We run robotics summer schools for universities and sell the vehicles to the departments afterwards. We need a four-wheel research rover with a laser scanner, on which students test their own navigation software.

1. Volume is 12 a year. Aim for 6,000 euros each, complete, with no large outlay before the first delivery.
2. It must drive and steer like a car, since that is what the course teaches, and make a U-turn in a corridor 1.8 m wide.
3. It must reach 2 m/s on the level and climb 1:12 ramps 5 m long, fully laden.
4. It must clear objects 40 mm high, survive driving off a 150 mm kerb, and survive hitting a wall at 1 m/s.
5. It carries our SICK TiM571 scanner: 60 x 60 mm base, four blind M3 holes 2.8 mm deep on 30 x 51 mm, beam 62 mm above the base, 9 to 28 V. The beam must lie 180 to 280 mm above the floor, be settable level within 1 degree, and see its full 270 degrees.
6. A webcam must sit at least 350 mm up, with 25 degrees of hand tilt each way.
7. It carries our Odroid XU4 computer (82 x 58 mm, holes on 76 x 52 mm) and a forward infrared ranger (holes 37 mm apart).
8. Students add up to 0.5 kg on top.
9. It uses our 7.4 V, 5.8 Ah packs, 139 x 47 x 25 mm. They must last one hour at 35 W and change without tools.
10. One switch must stop all motion while the computer keeps running.
11. With wheels straight and aerials in any position, it must fit a shelf bay 650 mm long, 400 mm wide and 600 mm high. Mass is at most 4.5 kg.
12. It works in dry halls and paved yards, with dust and grit.
13. The maker is a general prototype workshop with machining, sheet metal, printing and assembly. It has outside suppliers for castings, mouldings, gears, springs, rubber, heat treatment and electronics.

## Design

**What the kerb and the ramp ask**

I plan for 3.4 kg, or 3.9 kg with payload, which is 9.6 N a wheel. Off the kerb, each wheel's share falls 150 mm. On rigid axles only the tyre gives, perhaps 10 mm, and the mean force is 9.6 x 160 / 10 = 154 N. With 23 mm of wheel travel it is 9.6 x 173 / 23 = 72 N. So all four wheels are sprung.

On a 1:12 ramp, with rolling resistance of 4 %, the rover needs 38 x 0.123 = 4.7 N. At a tyre radius of 67 mm that is 0.32 N m over all wheels.

**Where the scanner can see**

If it stood on the chassis plate, the beam would lie at 67 + 62 = 129 mm, below the tyre tops at 134 mm. On top of the mast it would be above 280 mm. So a deck carries it at 171.5 mm, and the beam lies at 233 mm with the wheels hanging, about 10 mm lower when standing. The scanner sits at the nose. Mast, computer and leads stand at the tail, inside its 90 degree blind sector.

The deck is 2 mm 5052 sheet with 18 mm flanges, 114 mm wide, well inside the 178 mm between the tyres. An M3 x 5 screw through deck and 0.5 mm washer enters the scanner by 2.5 mm, so it cannot bottom in the 2.8 mm hole.

**One motor, two differentials**

A motor for each axle would add a 165 g motor and a 40 g controller, and take the room behind the front axle that the steering needs. One 540 motor with a centre shaft wins.

The reduction is 68/17 x 38/14 = 10.9. At 5,600 rpm the wheels turn at 516 rpm, or 3.6 m/s unloaded and about 3.2 m/s rolling. A 15,000 rpm motor would give 9.7 m/s, useless in a classroom.

At 80 % efficiency the ramp asks 0.32 / 10.9 / 0.8 = 0.037 N m of the motor's 0.11 N m stall torque, so about 3 A of its 9 A. A self-resetting 4 A breaker is meant to protect a stalled motor. With one of 3 A the ramp would sit right at the rating, and a long or repeated climb might trip it.

At stall the axles get 1.2 N m together. There is no centre differential, so one axle may take it all: 70 N at the ring gear's teeth. Ring gears and bevel pinions are 42CrMo4, which can be hardened, and shims set their backlash. The small differential gears are bought sintered. The spur is acetal, and the motor slides 0.6 mm each way to set its mesh. Gearboxes, gaskets and O-rings are there to keep grit out of the grease.

**Corners that share their parts**

Wishbone, half shaft and upper link are parallel and equally long, 81 mm, so the wheel stays upright and the shaft needs no sliding length beyond its cups. One wishbone, one gearbox and one tower serve both ends.

The shock moves 12.5 mm for the wheel's 23 mm, so the kerb puts 72 x 23 / 12.5 = 132 N on it. I take 155 N. It hangs 11 mm beside the middle of a 4 mm tower plate. A plain 8 mm leg would see 155 x 11 / 21 = 81 MPa, beyond PA12. Webs make the ear 20 mm across, and 32 MPa remain.

More travel would cost clearance: with 34 mm the chassis plate would come down to 64 - 34 = 30 mm. So a long spring seat holds the rubber bump stop in a recess 4 mm deep. The rubber touches the shock's body after 10 mm. When it is squeezed by another 2.5 mm, the seat's rim meets the body and ends the travel.

The tail is heavier. Three 1.5 mm clips above each rear spring level the rover. One clip a side lifts the tail about 2.7 mm, or 0.56 degrees over the 275 mm wheelbase.

**Steering that gives way**

The servo horn moves 20 x sin 45 = 14 mm. On the 31 mm saver arm that is 27 degrees, which equal 24 mm arms pass to the knuckles. The rear axle's middle then runs on a radius of 275 / tan 27 = 540 mm, and the outer tyre on about 755 mm.

A stalled servo gives 1.2 x 31 / 20 = 1.86 N m at the saver. With a rigid chain, a kerb's blow on a wheel would run straight back into the printed arms and the servo's gears. So a spring presses a V cam together with 56 N. I estimate that it yields between 0.55 and 1.0 N m, above the 0.37 N m of steering on a dry floor.

**Printing, folding and turning for twelve a year**

The price aim decides the plastics. A mould for the wishbone alone, at perhaps 3,000 euros, would put over 60 euros on each of the first year's 48 arms. So structural plastics are powder-printed PA12, which needs no draft. Pivots are reamed and bearing seats bored afterwards, since printed bores are too rough for either.

Chassis plate, deck and mast are laser-cut 5052, folded where needed. Shafts and cups are turned. The tyre as drawn is the exception and needs a mould, kept simple with plates, tread segments and a loose core.

**Mast and nose**

The mast is a folded channel 264 mm long, tapering from 109 to 40 mm. It carries the computer on its front, and a webcam with a friction hinge at 430 mm. With the wheels straight, the printed bumper reaches 13 mm ahead of the front tyres and stays below the ranger's lenses.

**Power and leads**

The pack holds 7.4 x 5.8 = 43 Wh. A 15 A fuse and the main switch come first. The feed then splits. One branch runs through the stop switch to the speed controller, which also feeds the servo, so that switch cuts the power of drive and steering together. The other runs through a cut-off at 6.4 V to a 5 V converter for the computer and a 12 V converter for the scanner. The cut-off must open the plus side, because the minus side is also joined through the USB lead.

Most leads that cross the deck use two 18 mm grommets that pass their plugs. Ranger, controller and servo have three different keyed plugs.

**Order of building, and service**

Differentials go into the gearboxes, then towers, arms, hubs and shocks make two axles, still without wheels. These are screwed to the plate with the centre shaft and motor mount between them. The motor is meshed in full view before its cover goes on. Steering, battery and bearers follow. The deck is built aside with mast and electronics and lowered on with four screws. For a battery change, two thumb screws free the bar, the plug pulls out to the left and the cell monitor's lead is unplugged.

**Check against the brief**

- Price: not costed; parts and hours must be priced before release. Printing without moulds, shared parts at both ends and bought differential gears serve it. The wish for little outlay is missed, since the tyre as drawn needs a mould. Bought truck tyres of at least 67 mm radius, with the rim printed to fit, must replace the moulded ones. The tyre has to be chosen, and the rim and foam worked out from its bead and width; a larger radius shifts the speed and narrows the battery's way out.
- U-turn: met, 2 x 0.755 = 1.5 m in the 1.8 m corridor.
- Speed: met by calculation, about 3.2 m/s against 2 m/s.
- Ramp: met by calculation. It draws 3 A, and the breaker carries 4 A. Whether the breaker keeps a stalled motor from overheating is to be tested, at part throttle too: at 4 A it stays closed, and the motor turns 4 x 4 x 7.4 / 9 = 13 W into heat.
- Clearance: met when standing, with 45 mm under the wishbone ends and about 53 mm under the chassis plate. Not shown at full bump: the plate is then 64 - 23 = 41 mm up, less the tyres' squash. That has to be measured, and the spring seat lengthened if under 40 mm remain.
- Kerb: to be tested. The tower's legs are narrower than its ears and rely on the deck bearer behind the cross bar. The shock's 132 N is a mean, and the peak is higher once the spring seat's rim meets the body. The springs store only about a tenth of the fall's energy, so the oil's damping and that peak must be worked out, and the tower sized for them. At low speed the plate, about 53 mm up, also lands on the kerb's edge.
- Wall: to be tested. The bumper is 118 mm wide, so an offset hit lands on a tyre. At full lock the outer tyre also comes about level with the bumper's front. The blow brings 3.9 x 1 x 1 / 2 = 2 J, and its forces on bumper, knuckle and wishbone are still to be calculated.
- Scanner: met. The beam stays between 210 and 233 mm over the whole wheel travel, with nothing in its 270 degrees. Clips set it level within about 0.3 degrees, but a moved payload needs them set again.
- Webcam: met, 407 mm at full bump, with 30 degrees of tilt each way.
- Computer and ranger: met, on their own hole patterns.
- Payload: not yet shown for the springs, to be tested for fit. The springs carry about 34 N before the bump stops touch. The laden rover's 38 N include wheels and hubs, which must be weighed; if they take too little off, stiffer springs are needed. About 60 mm of deck is free behind the scanner, beside the two switches and without fixing holes, and a load taller than 60 mm must stay inside the scanner's blind sector. It must be tied down for ramp and kerb, with cord through the 5 mm holes in the deck's flanges, led clear of the switches.
- Running time: met by calculation for a fresh pack, 43 / 35 = 1.2 h; aged packs are to be tested. The change needs no tools, but the 139 mm pack comes out between the left tyres, which are 141 mm apart at axle height, so its ease is to be tested.
- Stop switch: missed in part. It cuts drive and steering and leaves the computer running, but it also takes away the electrical brake, so the rover coasts to rest and can roll on a ramp. A spring-applied brake on the drive line must grip when switch or breaker opens; its torque, room and current, and how it senses the breaker, have to be worked out.
- Shelf: met. Width is 325 mm over the tyres with the arms level, and 346 mm with both aerials out sideways. Length is about 560 mm and height about 540 mm with the aerials at their worst.
- Mass: met on the 3.4 kg estimate, to be weighed.
- Dust: to be tested. The bevel gears are closed, but the spur's cover has an open slot below the shaft, and motor, boards and computer are open or vented. The slot needs a closing plate, and the electronics a shield or filter.

Known trade-offs: the wheels have no encoders, so speed comes from scanner and inertial sensor. Braking is electrical only until the brake is fitted. The reamed pivots still leave about 1 degree of steering play, by estimate.

Open points, not yet in the model below:

- Release waits for the brake, the bought tyres with their rim, the closing plate for the spur cover's slot, the electronics' shield or filter, and the pricing.
- No tyre mould is to be ordered.

design.py (build123d, millimetres) builds the pieces and their assembly, and ends with product, the parts list, where each made piece names the folder of its shop programs. Its other words: bodies: what moves as one, the first standing still; joins: how the copies of a body hold; joints: a tree, each at 0 in the pose drawn; stops: copies that meet at the end of a range; loops: pins that close a linkage; couples: gears, screws, belts and cables; rolls: how it runs on the floor; springs: their two ends; cables: drawn only; order: each copy with the way it comes from, and how far; show: about six seconds of the product at work; along: threaded on before the wire is fixed; carries: the load of its use; yearly: how many are made in a year; spec: the ratings, loads, sizes and flows of such a product; drives: what moves each axis; tools: tool points with their payload. Part 1 of 4:

FILE: design.py
"""Four-wheel-drive teaching rover with a laser scanner. The nose points to -x; the wheels hang at full droop."""

from math import acos, atan, atan2, cos, degrees, hypot, pi, radians, sin, sqrt, tan

from build123d import *


# Wheels
WHEELBASE = 275
WHEEL_Y = 124
TYRE_R, TYRE_HALF, TREAD, LUGS = 67, 35, 2.5, 22
RIM_R, RIM_FLANGE_R, RIM_HALF, RIM_WEB, SPOKES = 41, 44.5, 32.5, 2.5, 6
RIM_STEP = 0.5  # the step in the outer lip is shallow, and leaves a full wall between barrel and flange
HEX_AF, HEX_LENGTH = 12, 5

# Chassis plate. u runs from an axle toward the middle of the car.
PLATE_Z, PLATE_T, PLATE_HALF, NOSE_HALF, NOSE_U = 64, 3, 68, 20, -36
FLOOR = PLATE_Z + PLATE_T
SHEET, BEND_R = 2, 2
CLEAR, PILOT, M3, LEAD_IN = 3.4, 2.3, 3, 0.4
SHOULDER_BORE = 4.05  # pivots are reamed after printing, to 0.05 of play
SINK_D, SINK_SMALL = 6.8, 4.6

# Gearboxes and differentials
SHAFT_Z = 90
BOX_R, BOX_HALF, BOX_NOSE = 23.5, 13, 32
BOX_FEET = (19.8, 11.5)
BOX_SCREWS, BOX_DOWELS = [(-4, 19), (-4, -18)], [(-10, 16), (-10, -16)]
BIG, SMALL = (10, 15, 4), (5, 10, 4)  # bearings 6700 and MR105: bore, outside, width
BIG_SEAT, SMALL_SEAT = BIG[1] - 0.03, SMALL[1] - 0.03  # press fits, bored after printing; each bearing also lies trapped between two shoulders
DIFF_BEARING_Y, PINION_BEARINGS_U, DIFF_FLOAT = 10.5, (22, 28), 0.1
SHIM = 0.2  # behind ring gear, case and pinion; chosen from 0.1 to 0.3 to set the backlash
RING_TEETH, BEVEL_TEETH, BEVEL_MODULE, BEVEL_WIDTH = 38, 14, 1, 4.2
BEVEL_PRESSURE, BEVEL_ADDENDUM, BEVEL_BACKLASH, BEVEL_ROOT, BEVEL_CUTTER = 22.5, 0.85, 0.1, 1.25, 1
SIDE_TEETH, PLANET_TEETH, DIFF_MODULE = 16, 10, 0.8
RING_FACE, RING_BACK, RING_RECESS, GASKET = 7, 10, 15.4, 0.3
CASE_R, CASE_BORE_R, CASE_FACE, CASE_SCREW_R = 12.7, 8.3, RING_FACE - GASKET, 10.5
SIDE_BACK, SIDE_HUB_END, PLANET_BACK = 5.5, 8.5, 7.6
PIN_D, PIN_SEAT, PIN_SLOT = 2, 1.98, 2.2
SPUR_PIN_U, DRIVE_CUP_U, PINION_END, DRIVE_SCREW_U, CENTRE_BALL_U = 33.7, 41, 48, 45.5, 54

# Ball-and-pin joints
CUP_R, CUP_BORE_R, CUP_MOUTH, CUP_DEPTH, SLOT_DEPTH = 6, 3.55, 3.5, 4, 4.5
AXLE_MOUTH, AXLE_THROAT, AXLE_FLARE = 3, 0.8, 40  # the stub axle's cup lets the half shaft swing until the knuckle meets its stop, at any ride height
BALL_R, BALL_HALF, BALL_BORE, BONE_D = 3.5, 2.5, 4, 4.4
CENTRE_SPAN = WHEELBASE - 2 * CENTRE_BALL_U

# Motor and first reduction
SPUR_TEETH, PINION_TEETH, SPUR_MODULE, SPUR_WIDTH, PINION_WIDTH = 68, 17, 0.6, 6, 7
MOTOR_Z, MOTOR_SHAFT, MOTOR_BOSS, MOTOR_HOLES = 87, 3.175, 13, 25  # 540 motor face
MOTOR_Y = sqrt((SPUR_MODULE * (SPUR_TEETH + PINION_TEETH) / 2) ** 2 - (SHAFT_Z - MOTOR_Z) ** 2)
MOUNT_X, MOUNT_T, MOUNT_FEET, MOUNT_HOLE, MOUNT_EDGE = 86.5, 8, (-10, 38), 14, 43
MESH_TRAVEL, KEY_HOLE = 0.6, 2.5  # the motor slides this far each way to set the mesh
MOTOR_TURN = 14  # a straight driver reaches both motor screws from the tail, past wishbone, output cup and spur
PINION_X, PINION_HUB, PINION_SCREW = 96.3, 7, -4.5
COVER_FEET = [(100, -26), (100, 37)]
BRACE_Z, BRACE_FRONT, BRACE_REAR = 100, (27.8, 9), 10

# Suspension: wishbone, half shaft and upper link are parallel and equally long; behind the wheels
SPAN, DROP = 78, SHAFT_Z - TYRE_R
ARM = hypot(SPAN, DROP)
PIVOT_Y, LOWER, UPPER = 19, -18, 19
KINGPIN_OFFSET = 7
CUP_Y = PIVOT_Y + KINGPIN_OFFSET
KINGPIN_Y = CUP_Y + SPAN
ARM_T, ARM_ROOT, ARM_TIP, ARM_SHOCK = 7, 16, 12, 50
HUB_HALF, KNUCKLE_HALF, LINK_U, LINK_T, PLAY = 7, 13.5, 11, 4, 0.15
HUB_BEARINGS = (5, 11)
HEX_Y = HUB_BEARINGS[1] + SMALL[2]
AXLE_PIN, AXLE_THREAD, AXLE_END = HEX_Y + 1.7, HEX_Y + 6.5, HEX_Y + 15
INNER_PIN, OUTER_PIN = 2 * BOX_R + 0.3, 2 * ARM_TIP + 0.3
HINGE_D, HINGE_BORE, CLIP_R, CLIP_GROOVE, PIN_END = 3, 3.05, 1.15, 0.65, 1.9
LUG_U, TOWER_T, TOWER_BOSS, TOWER_SCREW = (3, 11), 4, 5, (8, 118.5)
TOWER_BAR, TOWER_ROOT, TOWER_KNEE = 8, 13, 24
BALL_WIDTH, ROD_END = 8, 13
SHOCK_Z, SHOCK_Y, STROKE = 152, (38.5, 33.5), 10  # up to the bump stop's first touch
SHOCK_LENGTH, CAP_TOP, CAP_END, COLLAR, BORE_END, BODY_END = 100, 7, 14.5, 24, 48, 56
SHOCK_BORE, SHOCK_THREAD, PISTON_T, SEAT_TOP, SEAT_FACE = 10.2, (11, 0.75), 3, 68.5, 84
STOP_D, STOP_DEPTH = 9.2, 4  # recess for the bump stop, with room for its squeezed rubber; the seat's rim then meets the body and keeps the plate 41 mm up
SHOCK_SPRING = dict(wire=1.2, outer=16.4, active_coils=10, free_length=74, fitted_length=SEAT_FACE - COLLAR)
# The tail is the heavier end. Clips above the rear springs set the scanner level, and are added or taken off to suit a payload
PRELOAD_CLIPS, PRELOAD_T, PRELOAD_D, PRELOAD_BORE, PRELOAD_MOUTH = 3, 1.5, 17, 13.8, 12
REAR_SPRING_TOP = COLLAR + PRELOAD_CLIPS * PRELOAD_T
REAR_SPRING = dict(SHOCK_SPRING, fitted_length=SEAT_FACE - REAR_SPRING_TOP)

# Steering
STEER_ARM, STEER_ARM_T, ACKERMANN = 24, 8, 5
POST_U, POST_Y, POST_SHOULDER, POST_GROOVE, POST_BORE = 48, 30, 91, 137, 5
CRANK_Z, CRANK_T, BAR_RADIUS = 99, 6.5, 19
# The saver's greased V cam has two helical lobes, which lift the arm 0.11 mm a degree against 56 N. With a friction of 0.2 to 0.4 it starts
# to yield at 0.55 to 1.0 N m: dry steering takes 0.37, and the stalled servo gives 1.86. The hub meets the spring seat at 62 degrees, still on the ramp.
SAVER_R, SAVER_HUB_R, SAVER_BORE, SAVER_Z, SAVER_ARM, SAVER_SEAT, SAVER_LIFT = 10, 6, 8, 110.7, 31, 132.7, 6.8
CAM_Z, CAM_RISE, CAM_FOOT, CAM_CREST, CAM_GAP = 100.5, 0.11, 80, 10, 0.5  # foot and crest: half the angle of a lobe
SAVER_SPRING = dict(wire=1.6, outer=16, active_coils=5, free_length=34.5, fitted_length=round(SAVER_SEAT - SAVER_Z, 1))
SERVO_AT, SERVO_Z, SERVO_TABS, SERVO_HOLES, HORN = (-45, 21), 72.7, 27, (48, 10), 20  # standard 40 x 20 x 38 servo
SERVO_LEAD = 8
SERVO_MIDDLE, HORN_TOP = 10, SERVO_Z + 44

# Battery: hard case 139 x 47 x 25
BATTERY, BATTERY_AT, CRADLE_WALL, CRADLE_FEET = (139, 47, 25), (15.5, -40.5), 8, 16
INSERT_HOLE = 4  # for the thumb screws that free the battery
XT60_BODY, XT60_POLES, PLUG_AT, HOLDER_FLOOR, HOLDER_SCREWS = (15.5, 8), 7.2, (18, 0), 2, 9

# Deck
DECK_TOP, DECK_HALF, DECK_FRONT, DECK_FLANGE = 171.5, 57, -135, 18
DECK_UNDER = DECK_TOP - SHEET
BEARER_Z, BEARER_SCREW_Y, BEARER_POST = 140, 14, (22.5, 42)
BEARER_BEAM, BEARER_T, STAY_SCREW_Y, STAY_HEAD, STAY_FOOT = (135.5, 148), 11, 7.5, 4, 5
FLANGE_HOLES, FLANGE_HOLE_Z = (-106, -66, 13), 159
SCANNER_X, SCANNER_SCREWS, SCANNER_PLUGS = -106, [(x, y) for x in (-22, 8) for y in (-25.5, 25.5)], (21, 11)
SCANNER_THREAD, WASHER_T = 2.8, 0.5  # blind M3 holes of the SICK TiM5xx
RANGER_X, RANGER_Z, RANGER_HOLES = -142, 157, 37
BOARD_AT, BOARD_SIZE, BOARD_T, BOARD_PITCH, BOARD_LIFT = (32, 0), 54, 1.6, 45, 6
BOARD_CORNER, HEADERS, HEADER_Y = 3, (-11, 0, 11), 22
CONVERTERS, CONVERTER_PITCH = [(-28, 18), (-28, -18), (32, 0)], 42  # step-up, step-down and low-voltage cut-off
SWITCHES = [(-58, 40), (-22, 40)]  # motor stop and main switch
GROMMETS, GROMMET_HOLE, GROMMET_BORE = [(76, 34), (76, -34)], 22, 18  # RJ45 and M12 plugs pass through
MONITOR_AT, MONITOR_LEAN, MONITOR_SCREWS = (-31.5, 166), 5, [(-8, -6), (8, -6)]
MONITOR_FLOOR = 6.6
MONITOR_FACE = MONITOR_FLOOR + 1.6
HUB_AT = (88.5, 155)

# Mast: v runs up its front face, n back from it
MAST_FOOT, MAST_LEAN, MAST_LENGTH = (126, 149), 7, 264
MAST_HALF, MAST_DEPTH = (54.5, 20), (35, 10)
MAST_SCREWS, MAST_SCREW_V = (-38, -14, 14, 38), 9
MAST_TAPER = (MAST_HALF[0] - MAST_HALF[1]) / MAST_LENGTH
EAR_SCREW, EAR_END, WEDGE_D, FLANGE_TIE = (138.5, 164), 145, 8, (14, 28.5)
BRACKET, BRACKET_V, BRACKET_HOLES = (40, 50), 217, (11, 10, 38)
CASE, CASE_V, CASE_GAP, CASE_WALL, CASE_SCREWS_V = (62, 86, 28), 65.5, 6, 1.5, (45, 90)
COMPUTER, COMPUTER_HOLES, COMPUTER_LIFT = (58, 82), (52, 76), 5.5
CAMERA_AT, CAMERA_HINGE = (95.5, 0, 430), (110.5, 0, 425.5)
RADIO, RADIO_AT, RADIO_LEAN, ANTENNA_Y, ANTENNA_LENGTH = (50, 80, 20), (168, 361), 15, 19, 154
ANTENNA_WAYS = [(120, -43, 78), (-90, 28, 123)]
TIE_V = 176
BUMPER_FEET, BUMPER_SCREWS, BUMPER_U = (-30.5, 11.5), (8.5, 11), -BOX_R - 3

ADD, CUT, KEEP = Mode.ADD, Mode.SUBTRACT, Mode.INTERSECT
X, Y, Z = Vector(1, 0, 0), Vector(0, 1, 0), Vector(0, 0, 1)
WAY = {"x": X, "y": Y, "z": Z}


# Features. A sketch across x has the coordinates (y, z), across y (x, z), across z (x, y).

def across(axis, at):
    return {"x": Plane.YZ.offset(at), "y": Plane.XZ.offset(-at), "z": Plane.XY.offset(at)}[axis]


def prism(axis, a, b, points, r=0, mode=ADD):
    """A polygon with corners of radius r, extruded from a to b."""
    with BuildSketch(across(axis, a)) as outline:
        Polygon(*points, align=None)
        if r:
            fillet(outline.vertices(), r)
    extrude(outline.sketch, b - a, dir=WAY[axis], mode=mode)


def block(x, y, z, r=0, axis="z", mode=ADD):
    """A block over three spans; its edges along the axis have the radius r."""
    along, (u, v) = {"x": (x, (y, z)), "y": (y, (x, z)), "z": (z, (x, y))}[axis]
    prism(axis, *along, [(u[0], v[0]), (u[1], v[0]), (u[1], v[1]), (u[0], v[1])], r, mode)


def rounds(axis, a, b, d, centres=((0, 0),), mode=ADD):
    """Round bosses from a to b."""
    with BuildSketch(across(axis, a)) as circles:
        with Locations(*centres):
            Circle(d / 2)
    extrude(circles.sketch, b - a, dir=WAY[axis], mode=mode)


def holes(axis, a, b, d, centres=((0, 0),)):
    rounds(axis, a, b, d, centres, CUT)


def struts(axis, a, b, width, *paths, mode=ADD):
    """Round-ended bars along each path, extruded from a to b."""
    with BuildSketch(across(axis, a)) as bars:
        for path in paths:
            for (u0, v0), (u1, v1) in zip(path, path[1:]):
                with Locations(((u0 + u1) / 2, (v0 + v1) / 2)):
                    SlotCenterToCenter(hypot(u1 - u0, v1 - v0), width, rotation=degrees(atan2(v1 - v0, u1 - u0)))
    extrude(bars.sketch, b - a, dir=WAY[axis], mode=mode)


def contour(points):
    """A closed face through points; a pair of points in brackets is an arc through the first to the second."""
    with BuildSketch() as face:
        with BuildLine():
            here = points[0]
            for step in [*points[1:], points[0]]:
                if isinstance(step, list):
                    ThreePointArc(here, *step)
                    here = step[1]
                elif step != here:
                    Line(here, step)
                    here = step
        make_face()
    return face.sketch


def spun(points, place=Location(), mode=ADD):
    """A profile of (radius, height) revolved about the z axis of place."""
    revolve(place * (Plane.XZ * contour(points)), Axis.Z.located(place), mode=mode)


def turned(outside, inside=None):
    """A turned body from its outer profile and its bore, both listed with z rising."""
    ends = [(0, outside[0][1]), (0, outside[-1][1])]
    spun([*outside, *reversed(inside or ends)])


def hexagon(a, b, flats, mode=ADD):
    with BuildSketch(across("z", a)) as six:
        RegularPolygon(flats / 2, 6, major_radius=False)
    extrude(six.sketch, b - a, mode=mode)


def drilled(at, way, d, depth):
    """A blind hole that ends in the drill's point."""
    spun([(0, 0), (d / 2, 0), (d / 2, depth), (0, depth + 0.3 * d)], Plane(at, z_dir=way).location, CUT)


def lead_in(at, way, d):
    """The chamfer at the mouth of a bore that runs from at along way."""
    spun([(0, 0), (d / 2 + LEAD_IN, 0), (d / 2 - LEAD_IN, 2 * LEAD_IN), (0, 2 * LEAD_IN)], Plane(at, z_dir=way).location, CUT)


def pivots(axis, a, b, d, centres=((0, 0),)):
    """Reamed through holes, chamfered at both mouths."""
    holes(axis, a, b, d, centres)
    for at, way in ((a, WAY[axis]), (b, -WAY[axis])):
        for centre in centres:
            lead_in(across(axis, at).from_local_coords(centre), way, d)


def both(u, v):
    return [(u, -v), (u, v)]


def pair(u, v):
    return [(-u, v), (u, v)]


def four(u, v):
    return both(-u, v) + both(u, v)


def mirrored(half):
    """A half outline at positive second coordinate, closed by mirroring."""
    return [*half, *((u, -v) for u, v in reversed(half))]


def polar(r, angle):
    return r * cos(radians(angle)), r * sin(radians(angle))


def gap_angle(module, teeth, pressure, backlash, r):
    """Half the angle between two involute flanks at the radius r."""
    pitch = module * teeth / 2
    base = pitch * cos(radians(pressure))
    involute = lambda r: tan(acos(base / r)) - acos(base / r)
    return degrees((pi * module / 2 + backlash) / (2 * pitch) + involute(max(r, base)) - involute(pitch))


def tooth_gap(module, teeth, pressure, addendum, dedendum, backlash):
    """The involute gap between two teeth, about +x."""
    pitch = module * teeth / 2
    root, tip = pitch - dedendum * module, pitch + (addendum + 0.1) * module
    low = max(root, pitch * cos(radians(pressure)))
    a, b, c, d = ([polar(r, s * gap_angle(module, teeth, pressure, backlash, r)) for s in (-1, 1)] for r in (root, low, (low + tip) / 2, tip))
    return contour([a[0], b[0], [c[0], d[0]], (tip + module, d[0][1]), (tip + module, d[1][1]), d[1], [c[1], b[1]], a[1]])


def spur_teeth(teeth, a, b, phase=0):
    gap = Pos(0, 0, a) * tooth_gap(SPUR_MODULE, teeth, 20, 1, 1.25, 0.05)
    extrude([Rot(0, 0, phase + k * 360 / teeth) * gap.face() for k in range(teeth)], b - a, dir=Z, mode=CUT)


def heel(module, teeth, mate, height):
    """Radius and z of the point on a bevel gear's back cone that stands so many modules above the pitch cone. The cones meet at the origin."""
    cone = atan(teeth / mate)
    return module * (teeth / 2 + height * cos(cone)), module * (mate / 2 - height * sin(cone))


def toe(module, teeth, mate, width, height):
    return tuple(c * (1 - 2 * width / (module * hypot(teeth, mate))) for c in heel(module, teeth, mate, height))


def back_cone(module, teeth, mate):
    """The plane in which the teeth are those of a spur gear, and that gear's number of teeth."""
    cone = atan(teeth / mate)
    return Plane((0, 0, module * hypot(teeth, mate) / 2 / cos(cone)), (cos(cone), 0, -sin(cone)), (sin(cone), 0, cos(cone))), teeth / cos(cone)


def bevel_teeth(module, teeth, mate, dedendum, phase=0, cutter=0):
    """Straight bevel teeth. Milled gaps are nowhere narrower than their cutter."""
    plane, virtual = back_cone(module, teeth, mate)
    section = (plane * tooth_gap(module, virtual, BEVEL_PRESSURE, BEVEL_ADDENDUM, dedendum, BEVEL_BACKLASH)).wire()
    gap = Solid.make_loft([section.transform_geometry(Matrix([[f, 0, 0, 0], [0, f, 0, 0], [0, 0, f, 0]])) for f in (0.6, 1.08)], ruled=True)
    if cutter:
        root, tip = (heel(module, teeth, mate, h) for h in (-BEVEL_ROOT, BEVEL_ADDENDUM))
        sides = [(f * r, f * z) for f, (r, z) in ((0.62, root), (1.07, root), (1.07, tip), (0.62, tip))]
        gap = gap.fuse(Solid.extrude((across("y", -cutter / 2) * flat(sides)).face(), Y * cutter)).solid()
    add([Rot(0, 0, phase + k * 360 / teeth) * gap for k in range(teeth)], mode=CUT)


def bevel_gear(module, teeth, mate, width, back, phase=0):
    """A sintered bevel gear; back is the profile behind its teeth, from the heel inward."""
    gear = module, teeth, mate
    front = toe(*gear, width, -1.3)
    spun([(0, front[1]), front, toe(*gear, width, BEVEL_ADDENDUM), heel(*gear, BEVEL_ADDENDUM), heel(*gear, -1.3), *back, (0, back[-1][1])])
    bevel_teeth(*gear, 1.1, phase)


# Frames. An axle's x is u; the rear axle is the front one turned round. A corner is (axle, side).

AXLES = [Pos(-WHEELBASE / 2, 0, 0), Pos(WHEELBASE / 2, 0, 0) * Rot(0, 0, 180)]
CORNERS = [(0, -1), (0, 1), (1, 1), (1, -1)]
CORNER_NAMES = ["front left", "front right", "rear left", "rear right"]
MAST = Plane((MAST_FOOT[0], 0, MAST_FOOT[1]), -Y, (-cos(radians(MAST_LEAN)), 0, sin(radians(MAST_LEAN)))).location


def tower_u(k):
    """The face of the shock tower on which the shocks hang: the towers stand on opposite faces of the gearbox lug."""
    return LUG_U[1] if k == 0 else LUG_U[0] - TOWER_T


def bearer_u(k):
    return tower_u(k) + TOWER_T


def place(at, z, x=None):
    """A frame at a point, with its z axis given, and its x axis as near to x as it can lie."""
    z = Vector(z).normalized()
    return Plane(origin=Vector(at), x_dir=None if x is None else Vector(x) - z * z.dot(Vector(x)), z_dir=z).location


CAMERA = place(CAMERA_AT, -X, -Y)
RADIO_PLACE = place((RADIO_AT[0], 0, RADIO_AT[1]), (cos(radians(RADIO_LEAN)), 0, -sin(radians(RADIO_LEAN))), Y)
STUB, STUB_Z = 30, 13


def stub_place(k):
    return place(antenna_place(k).position, Plane(RADIO_PLACE).y_dir, Plane(antenna_place(k)).x_dir)


def antenna_place(k):
    root = RADIO_PLACE * Pos((2 * k - 1) * ANTENNA_Y, STUB, STUB_Z)
    return place(root.position, ANTENNA_WAYS[k], Plane(root).y_dir.cross(Vector(ANTENNA_WAYS[k])))


# Sheet pieces. A blank is a flat face with flanges; a flange is (start, end, angle, outline). Its bend begins on the
# line from start to end, with the face to the left; its outline is drawn along that line and outward from the bend's end.

def flat(points, r=0, bores=(), windows=()):
    """An outline with rounded corners (r, or a point's third number), round holes (d, centres) and other openings."""
    with BuildSketch() as face:
        Polygon(*(p[:2] for p in points), align=None)
        for p in points:
            if radius := p[2] if len(p) > 2 else r:
                fillet(face.vertices().sort_by_distance((*p[:2], 0))[0], radius)
        for d, centres in bores:
            with Locations(*centres):
                Circle(d / 2, mode=CUT)
        for window in windows:
            add(window, mode=CUT)
    return face.sketch


def folded(face, flanges, t=SHEET):
    """The blank with its flanges bent down."""
    extrude(face, t, dir=Z)
    for start, end, angle, outline in flanges:
        along = Vector(end) - Vector(start)
        out = along.normalized().cross(Z)
        hinge = Axis(Vector(start) - Z * BEND_R, along)
        edge = Plane(Vector(start), along, out) * flat([(0, 0), (along.length, 0), (along.length, t), (0, t)])
        revolve(edge, hinge, angle)
        leaf = (Plane(Vector(start) + Z * t, along, -Z) * outline).rotate(hinge, angle)
        extrude(leaf, t, dir=(-Z).rotate(Axis((0, 0, 0), along), angle))


def setback(angle):
    return (BEND_R + SHEET) * tan(radians(angle / 2))


def mast_x(z):
    return MAST_FOOT[0] + (z - MAST_FOOT[1]) * tan(radians(MAST_LEAN))


def monitor_screws():
    turn = Rot(0, 0, -MONITOR_LEAN)
    return [tuple((Pos(*MONITOR_AT) * turn * Pos(*p)).position)[:2] for p in MONITOR_SCREWS]


def deck_screws():
    return [tuple((AXLES[k] * Pos(bearer_u(k) + BEARER_POST[0], s * BEARER_POST[1])).position)[:2] for k in (0, 1) for s in (-1, 1)]


BOARD_HOLES = [(BOARD_AT[0] + x, BOARD_AT[1] + y) for x, y in four(BOARD_PITCH / 2, BOARD_PITCH / 2)]
CONVERTER_HOLES = [(x + s * CONVERTER_PITCH / 2, y) for x, y in CONVERTERS for s in (-1, 1)]
SCANNER_HOLES = [(SCANNER_X + x, y) for x, y in SCANNER_SCREWS]


def deck_blank():
    side, square = DECK_HALF - setback(90), setback(90)
    tail_angle, tab, tail_half = 90 + MAST_LEAN, 24, 46
    tail, nose = mast_x(DECK_TOP) - setback(tail_angle), RANGER_X + square
    rear = tail - 4
    face = flat(mirrored([(nose, tab), (DECK_FRONT, tab), (DECK_FRONT, side), (rear, side), (rear, tail_half), (tail, tail_half)])[::-1],
                bores=[(CLEAR, deck_screws() + SCANNER_HOLES + BOARD_HOLES + CONVERTER_HOLES), (GROMMET_HOLE, GROMMETS)],
                windows=[Pos(SCANNER_X + SCANNER_PLUGS[0], 0) * flat(mirrored([(-8.5, 20), (8.5, 20)]), 8),
                         *(Pos(*at) * flat(mirrored([(-9.6, 6.5), (9.6, 6.5)])) for at in SWITCHES)])
    down = lambda z: DECK_TOP - square - z
    low = DECK_FLANGE - square

    def cheek(s, more):
        along = lambda x: x - DECK_FRONT if s < 0 else rear - x
        edge = [(DECK_FRONT, 0, 0), (rear + 2, 0, 0), (rear + 2, -3, 1), (EAR_END, -3, 4.5), (EAR_END, 10, 4.5), (rear + 14, 10, 0), (rear + 2, low, 0), (DECK_FRONT + 10, low, 2)]
        return flat([(along(x), d, r) for x, d, r in edge],
                    bores=[(5, [(along(x), down(FLANGE_HOLE_Z)) for x in FLANGE_HOLES]), (CLEAR, [(along(x), down(z)) for x, z in [EAR_SCREW, *more]])])

    drop = (DECK_TOP - MAST_FOOT[1]) / cos(radians(MAST_LEAN)) - setback(tail_angle)
    ranger = down(RANGER_Z)
    return face, [
        ((DECK_FRONT, -side), (rear, -side), 90, cheek(-1, monitor_screws())),
        ((rear, side), (DECK_FRONT, side), 90, cheek(1, [])),
        ((nose, tab), (nose, -tab), 90, flat([(0, 0), (2 * tab, 0), (2 * tab, ranger + 7, 3), (0, ranger + 7, 3)],
                                             bores=[(CLEAR, [(tab + s * RANGER_HOLES / 2, ranger) for s in (-1, 1)])])),
        ((tail, -tail_half), (tail, tail_half), tail_angle, flat([(0, 0), (2 * tail_half, 0), (2 * tail_half, drop - 2, 3), (0, drop - 2, 3)],
                                                                 bores=[(CLEAR, [(tail_half + y, drop - MAST_SCREW_V) for y in MAST_SCREWS])])),
    ]


def make_deck():
    with BuildPart() as deck:
        folded(*deck_blank())
    return deck.part


def bracket_screws():
    y, low, high = BRACKET_HOLES
    return [(y, BRACKET_V + high), (-y, BRACKET_V + low)]


def ear_seat():
    """Where an ear's screw meets the mast's flange: v, n, and how far the flange's outer face lies from the middle."""
    _, v, forward = (MAST.inverse() * Pos(EAR_SCREW[0], 0, EAR_SCREW[1])).position
    return v, -forward, MAST_HALF[0] + setback(90) * (hypot(1, MAST_TAPER) - 1) - MAST_TAPER * v


WEDGE_T = DECK_HALF - SHEET - ear_seat()[2]


def make_mast_wedge():
    """A bevel washer on each side of the mast's tapering flange, so that the ear's screw clamps flat faces"""
    with BuildPart() as wedge:
        prism("y", -WEDGE_D, WEDGE_D, [(-WEDGE_D, 0), (WEDGE_D, 0), *((x, WEDGE_T + MAST_TAPER * x) for x in (WEDGE_D, -WEDGE_D))])
        rounds("z", 0, 2 * WEDGE_T, WEDGE_D, mode=KEEP)
        holes("z", 0, 2 * WEDGE_T, 4)
    return wedge.part


def mast_blank():
    foot, top = (half - setback(90) for half in MAST_HALF)
    with BuildSketch() as openings:
        for v, d in ((203, 34), (180, 30), (157, 34)):
            with Locations((0, v)):
                Circle(d / 2)
        with Locations(*pair(18.5, 114)):
            Circle(12.5)
        with Locations(*pair(23.5, 66)):
            SlotOverall(38, 28, rotation=90)
    face = flat([(-foot, 0), (foot, 0), (top, MAST_LENGTH), (-top, MAST_LENGTH)], windows=[openings.sketch],
                bores=[(CLEAR, [*((y, MAST_SCREW_V) for y in MAST_SCREWS), *bracket_screws(), *((0, v) for v in CASE_SCREWS_V), *pair(31, 100)])])
    length = hypot(foot - top, MAST_LENGTH)
    deep, shallow = (d - setback(90) for d in MAST_DEPTH)
    edge = [(0, 0, 0), (length, 0, 0), (length, shallow, 2), (deep * tan(radians(MAST_LEAN)), deep, 2)]
    v, back, _ = ear_seat()
    along, out = v * hypot(1, MAST_TAPER) - MAST_TAPER * (setback(90) - SHEET / 2), back - setback(90)
    return face, [((foot, 0), (top, MAST_LENGTH), 90, flat(edge, bores=[(3.6, [(along, out)]), (5, [(FLANGE_TIE[0], FLANGE_TIE[1] - setback(90))])])),
                  ((-top, MAST_LENGTH), (-foot, 0), 90, flat([(length - s, d, r) for s, d, r in edge], bores=[(3.6, [(length - along, out)])]))]


def make_mast():
    with BuildPart() as mast:
        folded(*mast_blank())
    return mast.part


def bracket_blank():
    half, leg = BRACKET[0] / 2, BRACKET[1] - setback(90)
    y, low, high = BRACKET_HOLES
    face = flat([(-half, 0, 2), (half, 0, 2), (half, leg), (-half, leg)], bores=[(CLEAR, pair(y, low) + pair(y, high) + [(0, (low + high) / 2)])])
    shelf = flat([(0, 0), (2 * half, 0), (2 * half, leg, 2), (0, leg, 2)], bores=[(CLEAR, [(half + s * y, leg - v) for s in (-1, 1) for v in (low, high)])])
    return face, [((half, leg), (-half, leg), 90, shelf)]


def make_camera_bracket():
    with BuildPart() as bracket:
        folded(*bracket_blank())
    return bracket.part


def on_axle(k, points):
    return [tuple((AXLES[k] * Pos(*p)).position)[:2] for p in points]


def cradle_feet():
    return [(BATTERY_AT[0] + x, BATTERY_AT[1] + y) for x, y in four((BATTERY[0] + CRADLE_WALL) / 2 + 0.2, CRADLE_FEET)]


GEARBOX_FEET = [on_axle(k, four(*BOX_FEET)) for k in (0, 1)]
POST_FEET = on_axle(0, both(POST_U, POST_Y))
MOTOR_FEET = [(MOUNT_X + MOUNT_T / 2, y) for y in MOUNT_FEET]
SERVO_MOUNT_FEET = [(SERVO_AT[0] + SERVO_MIDDLE + s * SERVO_HOLES[0] / 2, SERVO_AT[1]) for s in (-1, 1)]
PLASTIC_FEET = [*GEARBOX_FEET[0], *GEARBOX_FEET[1], *COVER_FEET, *SERVO_MOUNT_FEET, *cradle_feet(), *on_axle(0, both(*BUMPER_FEET))]
PLATE_HOLES = PLASTIC_FEET + POST_FEET + MOTOR_FEET


def plate_outline():
    front, rear = -WHEELBASE / 2, WHEELBASE / 2
    half = [(front + NOSE_U, NOSE_HALF), (front + 26, NOSE_HALF), (front + 42, 38), (front + 73, PLATE_HALF),
            (rear - 42, PLATE_HALF), (rear - 29, 42), (rear - 26, NOSE_HALF), (rear + BOX_R + 3, NOSE_HALF)]
    return flat(mirrored(half)[::-1], 5)


def make_chassis_plate():
    with BuildPart() as plate:
        extrude(plate_outline(), PLATE_T, dir=Z)
        with Locations(*(Plane((x, y, 0), z_dir=-Z) for x, y in PLATE_HOLES)):
            CounterSinkHole(CLEAR / 2, SINK_D / 2, PLATE_T, 90)
    return plate.part


BRACE_HOLES = on_axle(0, both(*BRACE_FRONT)) + both(MOUNT_X + MOUNT_T / 2, BRACE_REAR)
HOLDER_HOLES = [(PLUG_AT[0] + x, PLUG_AT[1]) for x, _ in pair(HOLDER_SCREWS, 0)]


def brace_outline():
    front, rear = -WHEELBASE / 2 + BOX_R + 0.3, MOUNT_X + MOUNT_T - 0.2
    half = [(front, BOX_HALF), (front + 9, BOX_HALF), (front + 18, 8), (MOUNT_X + 0.2, 8), (MOUNT_X + 0.2, 14), (rear, 14), (rear, 2), (rear - 4.5, 2)]
    return flat(mirrored(half)[::-1], 1.5, [(CLEAR, BRACE_HOLES + HOLDER_HOLES)])


def make_upper_brace():
    with BuildPart() as brace:
        extrude(brace_outline(), SHEET, dir=Z)
    return brace.part


BAR_HOLES = pair((BATTERY[0] + CRADLE_WALL) / 2 + 0.2, 0)


def battery_bar_outline():
    end = BATTERY[0] / 2 + CRADLE_WALL + 0.5
    return flat(mirrored([(-end, 10), (end, 10)])[::-1], 3, [(CLEAR, BAR_HOLES)])


def make_battery_bar():
    with BuildPart() as bar:
        extrude(battery_bar_outline(), SHEET, dir=Z)
    return bar.part


def make_controller_board():
    with BuildPart() as board:
        block((-BOARD_SIZE / 2, BOARD_SIZE / 2), (-BOARD_SIZE / 2, BOARD_SIZE / 2), (0, BOARD_T), BOARD_CORNER)
        holes("z", 0, BOARD_T, 3.2, four(BOARD_PITCH / 2, BOARD_PITCH / 2))
    return board.part


# Drive line

def make_gearbox():
    """The inner half, about the differential's centre: pinion nose, tower lug and link lugs."""
    with BuildPart() as box:
        gearbox_half(1)
        block((BOX_R, BOX_NOSE), (-BOX_HALF, BOX_HALF), (-8.5, BRACE_Z - SHAFT_Z), 2, "x")
        block(LUG_U, (-BOX_HALF, BOX_HALF), (BOX_R - 1, TOWER_SCREW[1] - SHAFT_Z + 4.5), 3, "x")
        for s in (-1, 1):
            struts("x", *LUG_U, 7.4, [(s * 10, UPPER), (s * PIVOT_Y, UPPER)])
        gearbox_room(1)
        holes("x", 0, PINION_BEARINGS_U[0], 17.2)
        holes("x", 0, BOX_NOSE, SMALL[1] - 1.4)
        for u in PINION_BEARINGS_U:
            holes("x", u, u + SMALL[2], SMALL_SEAT)
        lead_in((PINION_BEARINGS_U[0], 0, 0), X, SMALL_SEAT)
        lead_in((BOX_NOSE, 0, 0), -X, SMALL_SEAT)
        holes("x", *LUG_U, PILOT, pair(PIVOT_Y, UPPER) + pair(TOWER_SCREW[0], TOWER_SCREW[1] - SHAFT_Z))
        holes("x", 0, 11, PILOT, BOX_SCREWS)
        holes("z", 0, BRACE_Z - SHAFT_Z, PILOT, both(*BRACE_FRONT))
    return box.part


def make_gearbox_cover():
    with BuildPart() as cover:
        gearbox_half(-1)
        rounds("x", BUMPER_U, -BOX_R, 7.5, pair(*BUMPER_SCREWS))
        gearbox_room(-1)
        holes("x", -BOX_R, 0, CLEAR, BOX_SCREWS)
        holes("x", -BOX_R, -4, 6.2, BOX_SCREWS)
        holes("x", BUMPER_U, BUMPER_U + 7, PILOT, pair(*BUMPER_SCREWS))
    return cover.part


def gearbox_half(side):
    foot = FLOOR - SHAFT_Z
    span = lambda a, b: tuple(sorted((side * a, side * b)))
    extrude(Plane.XZ.offset(BOX_HALF) * flat([(0, foot), (side * BOX_R, foot), (side * BOX_R, BOX_R, 8), (0, BOX_R)]), 2 * BOX_HALF, dir=Y)
    boss = contour([(0, -10.5), [(side * 10.5, 0), (0, 10.5)]])
    extrude(Plane.XZ.offset(16) * boss, 32, dir=Y)
    block(span(ARM_ROOT + PLAY, BOX_R), (-PIVOT_Y - 4, PIVOT_Y + 4), (foot, LOWER + 4), 2, "x")


def gearbox_room(side):
    """Room for ring gear and case, bearing seats, and the holes for dowels, hinge pins and feet. Seats and their shoulders are cut from the dowels after printing."""
    holes("y", -DIFF_BEARING_Y, DIFF_BEARING_Y, 2 * CASE_R + 1.6)
    holes("y", 3.5, DIFF_BEARING_Y, RING_TEETH * BEVEL_MODULE + 3)
    holes("y", -HUB_END - DIFF_FLOAT, HUB_END, BIG[1])  # H7; the mesh presses the ring gear's bearing home, and the other one floats
    holes("y", -16, 16, BIG[1] - 1.6)
    pivots("x", *sorted((side * (ARM_ROOT + PLAY), side * BOX_R)), HINGE_BORE, pair(PIVOT_Y, LOWER))
    for y, z in BOX_DOWELS:
        drilled((0, y, z), side * X, *DOWEL_HOLES[side])
        lead_in((0, y, z), side * X, PIN_D)
    holes("z", FLOOR - SHAFT_Z, FLOOR - SHAFT_Z + 8, PILOT, both(side * BOX_FEET[0], BOX_FEET[1]))


HUB_END, HUB_SHOULDER = DIFF_BEARING_Y + BIG[2], DIFF_BEARING_Y - SHIM
DOWEL_HOLES = {1: (PIN_SEAT, 4.5), -1: (PIN_D + 0.02, 4.5)}  # tight in the gearbox, a slip fit in its cover
SEAL_SEAT = [(4.05, SIDE_BACK + 0.1), (4.05, SIDE_HUB_END + 0.1), (3.35, SIDE_HUB_END + 0.1), (3.35, SIDE_HUB_END + 1.5), (2.525, SIDE_HUB_END + 1.5), (2.525, HUB_END)]
CASE_OUTSIDE = [(4.7, -HUB_END), (5, 0.3 - HUB_END), (5, -HUB_SHOULDER), (5.7, -HUB_SHOULDER), (5.7, -10), (CASE_R - 0.5, -10), (CASE_R, -9.5), (CASE_R, CASE_FACE)]
CASE_INSIDE = [*((r, -z) for r, z in reversed(SEAL_SEAT)), (CASE_BORE_R, -SIDE_BACK - 0.1), (CASE_BORE_R, CASE_FACE - 0.3), (CASE_BORE_R + 0.3, CASE_FACE)]
CASE_SCREWS = [polar(CASE_SCREW_R, 45 + 90 * k) for k in range(4)]
CASE_TAP = 7


def make_differential_case():
    with BuildPart() as case:
        turned(CASE_OUTSIDE, CASE_INSIDE)
        for axis in "xy":
            holes(axis, -CASE_R, CASE_R, PIN_SEAT)
        for x, y in CASE_SCREWS:
            drilled((x, y, CASE_FACE), -Z, 2, CASE_TAP - 1)
            drilled((x, y, CASE_FACE), -Z, 1.6, CASE_TAP + 0.5)
    return case.part


def gasket_outline():
    with BuildSketch() as ring:
        Circle(CASE_R)
        Circle(CASE_BORE_R + 0.1, mode=CUT)
        with Locations(*CASE_SCREWS):
            Circle(1.1, mode=CUT)
    return ring.sketch


def make_differential_gasket():
    with BuildPart() as gasket:
        extrude(gasket_outline(), GASKET, dir=Z)
    return gasket.part


RING, PINION = (BEVEL_MODULE, RING_TEETH, BEVEL_TEETH), (BEVEL_MODULE, BEVEL_TEETH, RING_TEETH)
RING_TIP, PINION_FOOT, PINION_SHOULDER = heel(*RING, BEVEL_ADDENDUM), heel(*PINION, -1.5), PINION_BEARINGS_U[0] - SHIM
RING_OUTSIDE = [toe(*RING, BEVEL_WIDTH, BEVEL_ADDENDUM), RING_TIP, (RING_TIP[0], RING_BACK), (5.7, RING_BACK), (5.7, HUB_SHOULDER), (5, HUB_SHOULDER), (5, HUB_END - 0.3), (4.7, HUB_END)]
RING_SPIGOT = CASE_BORE_R - 0.02
BEVEL_OUTSIDE = [toe(*PINION, BEVEL_WIDTH, BEVEL_ADDENDUM), heel(*PINION, BEVEL_ADDENDUM), PINION_FOOT, (PINION_FOOT[0], PINION_SHOULDER - 0.5), (3.2, PINION_SHOULDER - 0.5),
                 (3.2, PINION_SHOULDER), (2.5, PINION_SHOULDER), (2.5, PINION_END - 0.3), (2.2, PINION_END)]
PINION_FLAT, PINION_PHASE = 2, 180 / BEVEL_TEETH


def make_ring_gear():
    """It is also the differential's lid."""
    with BuildPart() as gear:
        turned(RING_OUTSIDE)
        holes("z", 0, RING_FACE, 2 * RING_RECESS)
        bevel_teeth(*RING, 0.9, cutter=BEVEL_CUTTER)
        rounds("z", SEAL_SEAT[0][1], RING_FACE, 2 * RING_SPIGOT)
        spun([(0, SEAL_SEAT[0][1]), *SEAL_SEAT, (0, HUB_END)], mode=CUT)
        with Locations(*((x, y, RING_BACK) for x, y in CASE_SCREWS)):
            CounterSinkHole(1.1, SINK_SMALL / 2, RING_BACK - RING_FACE, 90)
    return gear.part


def make_bevel_pinion():
    with BuildPart() as pinion:
        turned(BEVEL_OUTSIDE)
        bevel_teeth(*PINION, 0.9, PINION_PHASE, BEVEL_CUTTER)
        holes("y", -3, 3, PIN_SEAT, [(0, SPUR_PIN_U)])
        block((-3, 3), (-3, -PINION_FLAT), (DRIVE_CUP_U + 1, PINION_END), mode=CUT)
    return pinion.part


CUP_FLAT, CUP_TIP, CUP_TAP, CUP_WASHER = 2, 3.1, 6.2, 0.8  # a screw and washer in the stem keep each cup in its side gear


def make_side_gear():
    with BuildPart() as gear:
        bevel_gear(DIFF_MODULE, SIDE_TEETH, PLANET_TEETH, 2.6, [(5.8, SIDE_BACK), (4, SIDE_BACK), (4, SIDE_HUB_END)])
        extrude(contour([(CUP_FLAT + 0.03, -1.5), [(-2.525, 0), (CUP_FLAT + 0.03, 1.5)]]), SIDE_HUB_END, dir=Z, mode=CUT)
    return gear.part


def make_planet_gear():
    with BuildPart() as gear:
        bevel_gear(DIFF_MODULE, PLANET_TEETH, SIDE_TEETH, 2.6, [(3, PLANET_BACK)], 180 / PLANET_TEETH)
        holes("z", 0, PLANET_BACK, PIN_D + 0.06)
    return gear.part


def socket(centre, way):
    """The bore of a drive cup, from its floor to its mouth, about the ball's centre."""
    return [(CUP_BORE_R, centre - way * CUP_DEPTH), (CUP_BORE_R, centre + way), (CUP_R - 0.7, centre + way * CUP_MOUTH)]


def pin_slot(centre, way):
    block((-CUP_R, CUP_R), (-PIN_SLOT / 2, PIN_SLOT / 2), sorted((centre - way * SLOT_DEPTH, centre + way * CUP_MOUTH)), mode=CUT)


OUTPUT_OUTSIDE = [(2.2, CUP_TIP), (2.495, CUP_TIP + 0.3), (2.495, HUB_END + 0.1), (4, HUB_END + 0.1), (4, 18), (CUP_R, 20), (CUP_R, CUP_Y + CUP_MOUTH)]


def make_output_cup():
    with BuildPart() as cup:
        turned(OUTPUT_OUTSIDE, [(0, CUP_TIP), (0, CUP_Y - CUP_DEPTH), *socket(CUP_Y, 1)])
        pin_slot(CUP_Y, 1)
        block((CUP_FLAT, 3), (-3, 3), (CUP_TIP, SIDE_HUB_END), mode=CUT)
        drilled((0, 0, CUP_TIP), Z, 2, CUP_TAP - 0.6)
        drilled((0, 0, CUP_TIP), Z, 1.6, CUP_TAP + 1)
    return cup.part


AXLE_OUTSIDE = [(CUP_R, -AXLE_MOUTH), (CUP_R, HUB_BEARINGS[0] - PLAY - 0.3), (CUP_R - 0.3, HUB_BEARINGS[0] - PLAY), (5, HUB_BEARINGS[0] - PLAY), (5, HUB_BEARINGS[0] + 3.7), (4.7, HUB_BEARINGS[0] + 4), (3.2, HUB_BEARINGS[0] + 4),
                (3.2, HUB_BEARINGS[1]), (2.5, HUB_BEARINGS[1]), (2.5, AXLE_THREAD - 0.3), (2.2, AXLE_THREAD), (2, AXLE_THREAD), (2, AXLE_END - 0.5), (1.5, AXLE_END)]
AXLE_SOCKET = [(CUP_BORE_R, CUP_DEPTH), (CUP_BORE_R, -AXLE_THROAT), (CUP_BORE_R + (AXLE_MOUTH - AXLE_THROAT) * tan(radians(AXLE_FLARE)), -AXLE_MOUTH)]


def make_stub_axle():
    with BuildPart() as axle:
        turned(AXLE_OUTSIDE, [*AXLE_SOCKET[::-1], (0, CUP_DEPTH), (0, AXLE_END)])
        pin_slot(0, -1)
        holes("y", -3, 3, PIN_D, [(0, AXLE_PIN)])
    return axle.part


DRIVE_CUP_OUTSIDE = [(CUP_R - 0.4, DRIVE_CUP_U), (CUP_R, DRIVE_CUP_U + 0.4), (CUP_R, CENTRE_BALL_U + CUP_MOUTH)]


def make_drive_cup():
    with BuildPart() as cup:
        turned(DRIVE_CUP_OUTSIDE, [(2.8, DRIVE_CUP_U), (2.51, DRIVE_CUP_U + 0.3), (2.51, CENTRE_BALL_U - CUP_DEPTH), *socket(CENTRE_BALL_U, 1)])
        pin_slot(CENTRE_BALL_U, 1)
        holes("y", -CUP_R, 0, M3, [(0, DRIVE_SCREW_U)])
    return cup.part


BALL_EDGE = sqrt(BALL_R ** 2 - BALL_HALF ** 2)


def make_shaft_ball():
    with BuildPart() as ball:
        spun([(BALL_BORE / 2, -BALL_HALF), (BALL_EDGE, -BALL_HALF), [(BALL_R, 0), (BALL_EDGE, BALL_HALF)], (BALL_BORE / 2, BALL_HALF)])
        holes("x", -BALL_R, BALL_R, PIN_D + 0.02)
    return ball.part


# Each ball goes on a chamfered spigot, up to a shoulder
BONE_END = [(BALL_BORE / 2 - 0.31, -BALL_HALF), (BALL_BORE / 2 - 0.01, 0.3 - BALL_HALF), (BALL_BORE / 2 - 0.01, BALL_HALF), (BONE_D / 2, BALL_HALF)]


def bone(span):
    with BuildPart() as rod:
        turned([*BONE_END, *((r, span - z) for r, z in reversed(BONE_END))])
        holes("x", -BONE_D, BONE_D, PIN_SEAT, [(0, 0), (0, span)])
    return rod.part


def make_half_shaft():
    return bone(ARM)


def make_centre_shaft():
    return bone(CENTRE_SPAN)


SPUR_R, PINION_R = (SPUR_MODULE * (teeth + 2) / 2 for teeth in (SPUR_TEETH, PINION_TEETH))
SPUR_FACE = DRIVE_CUP_U - SPUR_WIDTH
SPUR_OUTSIDE = [(3.3, BOX_NOSE), (3.3, BOX_NOSE + 0.5), (6, BOX_NOSE + 0.5), (6, SPUR_FACE), (SPUR_R, SPUR_FACE), (SPUR_R, DRIVE_CUP_U)]
SHAFT_BORE = 5.02


def make_spur_gear():
    with BuildPart() as gear:
        turned(SPUR_OUTSIDE)
        holes("z", BOX_NOSE, DRIVE_CUP_U, SHAFT_BORE)
        spur_teeth(SPUR_TEETH, SPUR_FACE, DRIVE_CUP_U)
        block((-PIN_SLOT / 2, PIN_SLOT / 2), (-6, 6), (BOX_NOSE, SPUR_PIN_U + 1.1), mode=CUT)
    return gear.part


SPACER_OUTSIDE = [(3.3, BOX_NOSE), (3.3, BOX_NOSE + 0.5), (4, BOX_NOSE + 0.5), (4, DRIVE_CUP_U)]


def make_pinion_spacer():
    with BuildPart() as spacer:
        turned(SPACER_OUTSIDE)
        holes("z", BOX_NOSE, DRIVE_CUP_U, SHAFT_BORE)
    return spacer.part


PINION_OUTSIDE = [(3.9, -PINION_HUB), (4.2, 0.3 - PINION_HUB), (4.2, 0), (PINION_R, 0), (PINION_R, PINION_WIDTH)]
PINION_BORE = 3.2


def make_motor_pinion():
    with BuildPart() as pinion:
        turned(PINION_OUTSIDE)
        holes("z", -PINION_HUB, PINION_WIDTH, PINION_BORE)
        spur_teeth(PINION_TEETH, 0, PINION_WIDTH)
        holes("x", 0, 5, M3, [(0, PINION_SCREW)])
    return pinion.part


MOTOR_SCREWS = [(MOTOR_Y + y, MOTOR_Z + z) for y, z in (polar(s * MOTOR_HOLES / 2, 90 + MOTOR_TURN) for s in (-1, 1))]
MOTOR_SLOTS = [(MOTOR_BOSS + 0.1, (MOTOR_Y, MOTOR_Z)), *((CLEAR, at) for at in MOTOR_SCREWS)]
MOUNT_TAP = 7


def mount_outline():
    return flat([(-14.2, FLOOR), (MOUNT_EDGE, FLOOR), (MOUNT_EDGE, MOTOR_Z + 18, 8), (20.4, MOTOR_Z + 18, 2), (15.8, BRACE_Z, 3.2), (-14.2, BRACE_Z)])


def make_motor_mount():
    """Drawn lying down: x and y are the car's y and z."""
    with BuildPart() as mount:
        extrude(mount_outline(), MOUNT_T, dir=Z)
        holes("z", 0, MOUNT_T, MOUNT_HOLE, [(0, SHAFT_Z)])
        for width, (y, z) in MOTOR_SLOTS:
            struts("z", 0, MOUNT_T, width, [(y - MESH_TRAVEL, z), (y + MESH_TRAVEL, z)], mode=CUT)
        for at, way, depth in key_holes():
            drilled(at, way, KEY_HOLE, depth)
        for at, way in mount_taps():
            drilled(at, way, M3, MOUNT_TAP - 1)
            drilled(at, way, 2.5, MOUNT_TAP + 1)
    return mount.part


def key_holes():
    """Ways for a hexagon key to the set screws of the motor pinion and the rear drive cup."""
    return [((MOUNT_EDGE, MOTOR_Z, PINION_X + PINION_SCREW - MOUNT_X), -X, MOUNT_EDGE - MOTOR_Y - 5),
            ((0, BRACE_Z, WHEELBASE / 2 - DRIVE_SCREW_U - MOUNT_X), -Y, BRACE_Z - SHAFT_Z - 5)]

def mount_taps():
    return [((y, FLOOR, MOUNT_T / 2), Y) for y in MOUNT_FEET] + [((s * BRACE_REAR, BRACE_Z, MOUNT_T / 2), -Y) for s in (-1, 1)]


def make_spur_cover():
    front, rear, wall = MOUNT_X + MOUNT_T, WHEELBASE / 2 - BOX_NOSE - 0.2, 1.4
    room = SPUR_R + 0.8

    def hood(a, b, grow, mode):
        r = room + grow
        extrude(across("x", a) * contour([(-r, FLOOR), (r, FLOOR), (r, SHAFT_Z), [(0, SHAFT_Z + r), (-r, SHAFT_Z)]]), b - a, dir=X, mode=mode)
        extrude(across("x", a) * flat([(0, FLOOR), (33 + grow, FLOOR), (33 + grow, MOTOR_Z + 16.5 + grow, 6), (0, MOTOR_Z + 16.5 + grow)]), b - a, dir=X, mode=mode)

    with BuildPart() as cover:
        hood(front, rear, wall, ADD)
        rounds("z", FLOOR, FLOOR + 9, 8, COVER_FEET)
        block((96, 104), (COVER_FEET[0][1], COVER_FEET[1][1]), (FLOOR, FLOOR + 9))
        hood(front + wall, rear - wall, 0, CUT)
        block((front, front + wall), (14, 33), (FLOOR, MOTOR_Z + 16.4), mode=CUT)
        struts("x", front, rear, 13.4, [(0, FLOOR), (0, SHAFT_Z)], mode=CUT)
        holes("z", FLOOR, FLOOR + 8, PILOT, COVER_FEET)
    return cover.part


# Suspension

def make_wishbone():
    """About its inner pin, reaching along y. One shape serves all four corners."""
    with BuildPart() as arm:
        prism("z", -ARM_T / 2, ARM_T / 2, [(-ARM_ROOT, 0), (ARM_ROOT, 0), (ARM_ROOT, 10), (ARM_TIP, 42), (ARM_TIP, ARM), (-ARM_TIP, ARM), (-ARM_TIP, 42), (-ARM_ROOT, 10)])
        rounds("x", -ARM_ROOT, ARM_ROOT, ARM_T)
        rounds("x", -ARM_TIP, ARM_TIP, ARM_T, [(ARM, 0)])
        block((-8, 8), (-8, 7), (-4, 4), 2, mode=CUT)
        block((-HUB_HALF - PLAY, HUB_HALF + PLAY), (ARM - 12, ARM + 8), (-4, 4), 2, mode=CUT)
        for window in ([(-9, 11), (9, 11), (0, 25)], [(-6.5, 45.5), (0, 32), (6.5, 45.5)], [(-11.3, 14), (-2.6, 28.5), (-8, 40)], [(11.3, 14), (2.6, 28.5), (8, 40)]):
            prism("z", -4, 4, window, 1.2, CUT)
        block((-7, 7), (55, 65), (-4, 4), 2, mode=CUT)
        pivots("x", -ARM_ROOT, ARM_ROOT, HINGE_BORE)
        pivots("x", -ARM_TIP, ARM_TIP, HINGE_BORE, [(ARM, 0)])
        for s in (-1, 1):
            for x, y, inward, back in ((ARM_ROOT, -ARM_T / 2, -1, 1), (HUB_HALF + PLAY, ARM + ARM_T / 2, 1, -1)):  # lead-ins of the root and of the fork
                prism("z", -4, 4, [(s * x, y), (s * (x + 0.8 * inward), y), (s * x, y + 0.8 * back)], mode=CUT)
            holes("x", *sorted((s * 2.5, s * ARM_TIP)), PILOT, [(ARM_SHOCK, 0)])
    return arm.part


def link(length):
    with BuildPart() as bar:
        struts("z", 0, LINK_T, 5.5, [(0, 0), (length, 0)])
        rounds("z", 0, LINK_T, 7.6, [(0, 0), (length, 0)])
        pivots("z", 0, LINK_T, SHOULDER_BORE, [(0, 0), (length, 0)])
    return bar.part


def make_upper_link():
    return link(ARM)


def make_cross_bar():
    return link(2 * POST_Y)


def hub_pivots():
    """The bosses by which a carrier or upright hangs between wishbone and upper link."""
    rounds("x", -HUB_HALF, HUB_HALF, 7, [(-KINGPIN_OFFSET, LOWER)])
    rounds("x", -LINK_U, LINK_U, 7, [(-KINGPIN_OFFSET, UPPER)])
    pivots("x", -HUB_HALF, HUB_HALF, HINGE_BORE, [(-KINGPIN_OFFSET, LOWER)])
    holes("x", -LINK_U, LINK_U, PILOT, [(-KINGPIN_OFFSET, UPPER)])


def hub_bore(mouth):
    holes("y", -13, mouth, BIG_SEAT + 2 * LEAD_IN)
    holes("y", mouth, HUB_BEARINGS[0] + BIG[2], BIG_SEAT)
    lead_in((0, mouth, 0), Y, BIG_SEAT)
    holes("y", 0, HUB_BEARINGS[0] + BIG[2] + 0.5, BIG[1] - 1.6)  # clears the inner ring
    holes("y", 0, HEX_Y, SMALL[1] - 1.4)
    holes("y", HUB_BEARINGS[1], HEX_Y, SMALL_SEAT)
    lead_in((0, HEX_Y, 0), -Y, SMALL_SEAT)


CARRIER_INSIDE, CARRIER_BACK = KNUCKLE_HALF + PLAY, (-13, -7.6)
CARRIER_OUTSIDE = CARRIER_INSIDE + LINK_T


def make_hub_carrier():
    """About the centre of the half shaft's outer ball; y points outward. The back is widened beside the way for the shaft's pin, and stops the knuckle."""
    back = [(HUB_HALF, -12), (LINK_U, -7), (LINK_U, CARRIER_OUTSIDE)]
    with BuildPart() as carrier:
        extrude(Pos(0, 0, -CARRIER_OUTSIDE) * flat([(-HUB_HALF, CARRIER_BACK[0], 0), (HUB_HALF, CARRIER_BACK[0], 0), (HUB_HALF, 4.5, 5), (-HUB_HALF, 4.5, 5)]), 2 * CARRIER_OUTSIDE, dir=Z)
        block((-8, 8), (CARRIER_BACK[1], 8), (-CARRIER_INSIDE, CARRIER_INSIDE), 1, "x", CUT)
        prism("y", *CARRIER_BACK, [*back, *((-x, z) for x, z in reversed(back))])
        block((-3.9, 3.9), (-14, 0), (-8, 9), 3, "y", CUT)
        struts("y", -14, 0, 2.8, pair(CUP_R - 0.7, 0), mode=CUT)
        for s in (-1, 1):
            prism("x", -8, 8, [(3.7, s * CARRIER_INSIDE), (4.5, s * CARRIER_INSIDE), (4.5, s * (CARRIER_INSIDE + 0.8))], mode=CUT)
        hub_pivots()
        pivots("z", -CARRIER_OUTSIDE, CARRIER_OUTSIDE, SHOULDER_BORE)
    return carrier.part


def make_knuckle():
    """Turned over, it serves the other side."""
    with BuildPart() as knuckle:
        spun([(0, 0), (9.6, 0), (9.6, HUB_BEARINGS[1]), (7.5, HEX_Y), (0, HEX_Y)], Rot(-90, 0, 0))
        struts("z", -KNUCKLE_HALF, KNUCKLE_HALF, 7.6, [(0, 0), (0, 3)])
        struts("z", -STEER_ARM_T / 2, STEER_ARM_T / 2, 7.4, [(8, 6), (15, 4), (STEER_ARM, -ACKERMANN)])
        hub_bore(0)
        holes("z", -KNUCKLE_HALF, KNUCKLE_HALF, PILOT, [(0, 0), (STEER_ARM, -ACKERMANN)])
    return knuckle.part


def make_rear_upright():
    with BuildPart() as upright:
        prism("x", -HUB_HALF + 1, HUB_HALF - 1, [(-10, LOWER), (-4, LOWER), (6, -8), (6, 8), (-4, UPPER), (-10, UPPER), (-10, 12), (-3, 8), (-3, -8), (-10, -12)])
        spun([(0, -3), (9.6, -3), (9.6, HUB_BEARINGS[1]), (7.5, HEX_Y), (0, HEX_Y)], Rot(-90, 0, 0))
        hub_pivots()
        hub_bore(-3)
    return upright.part
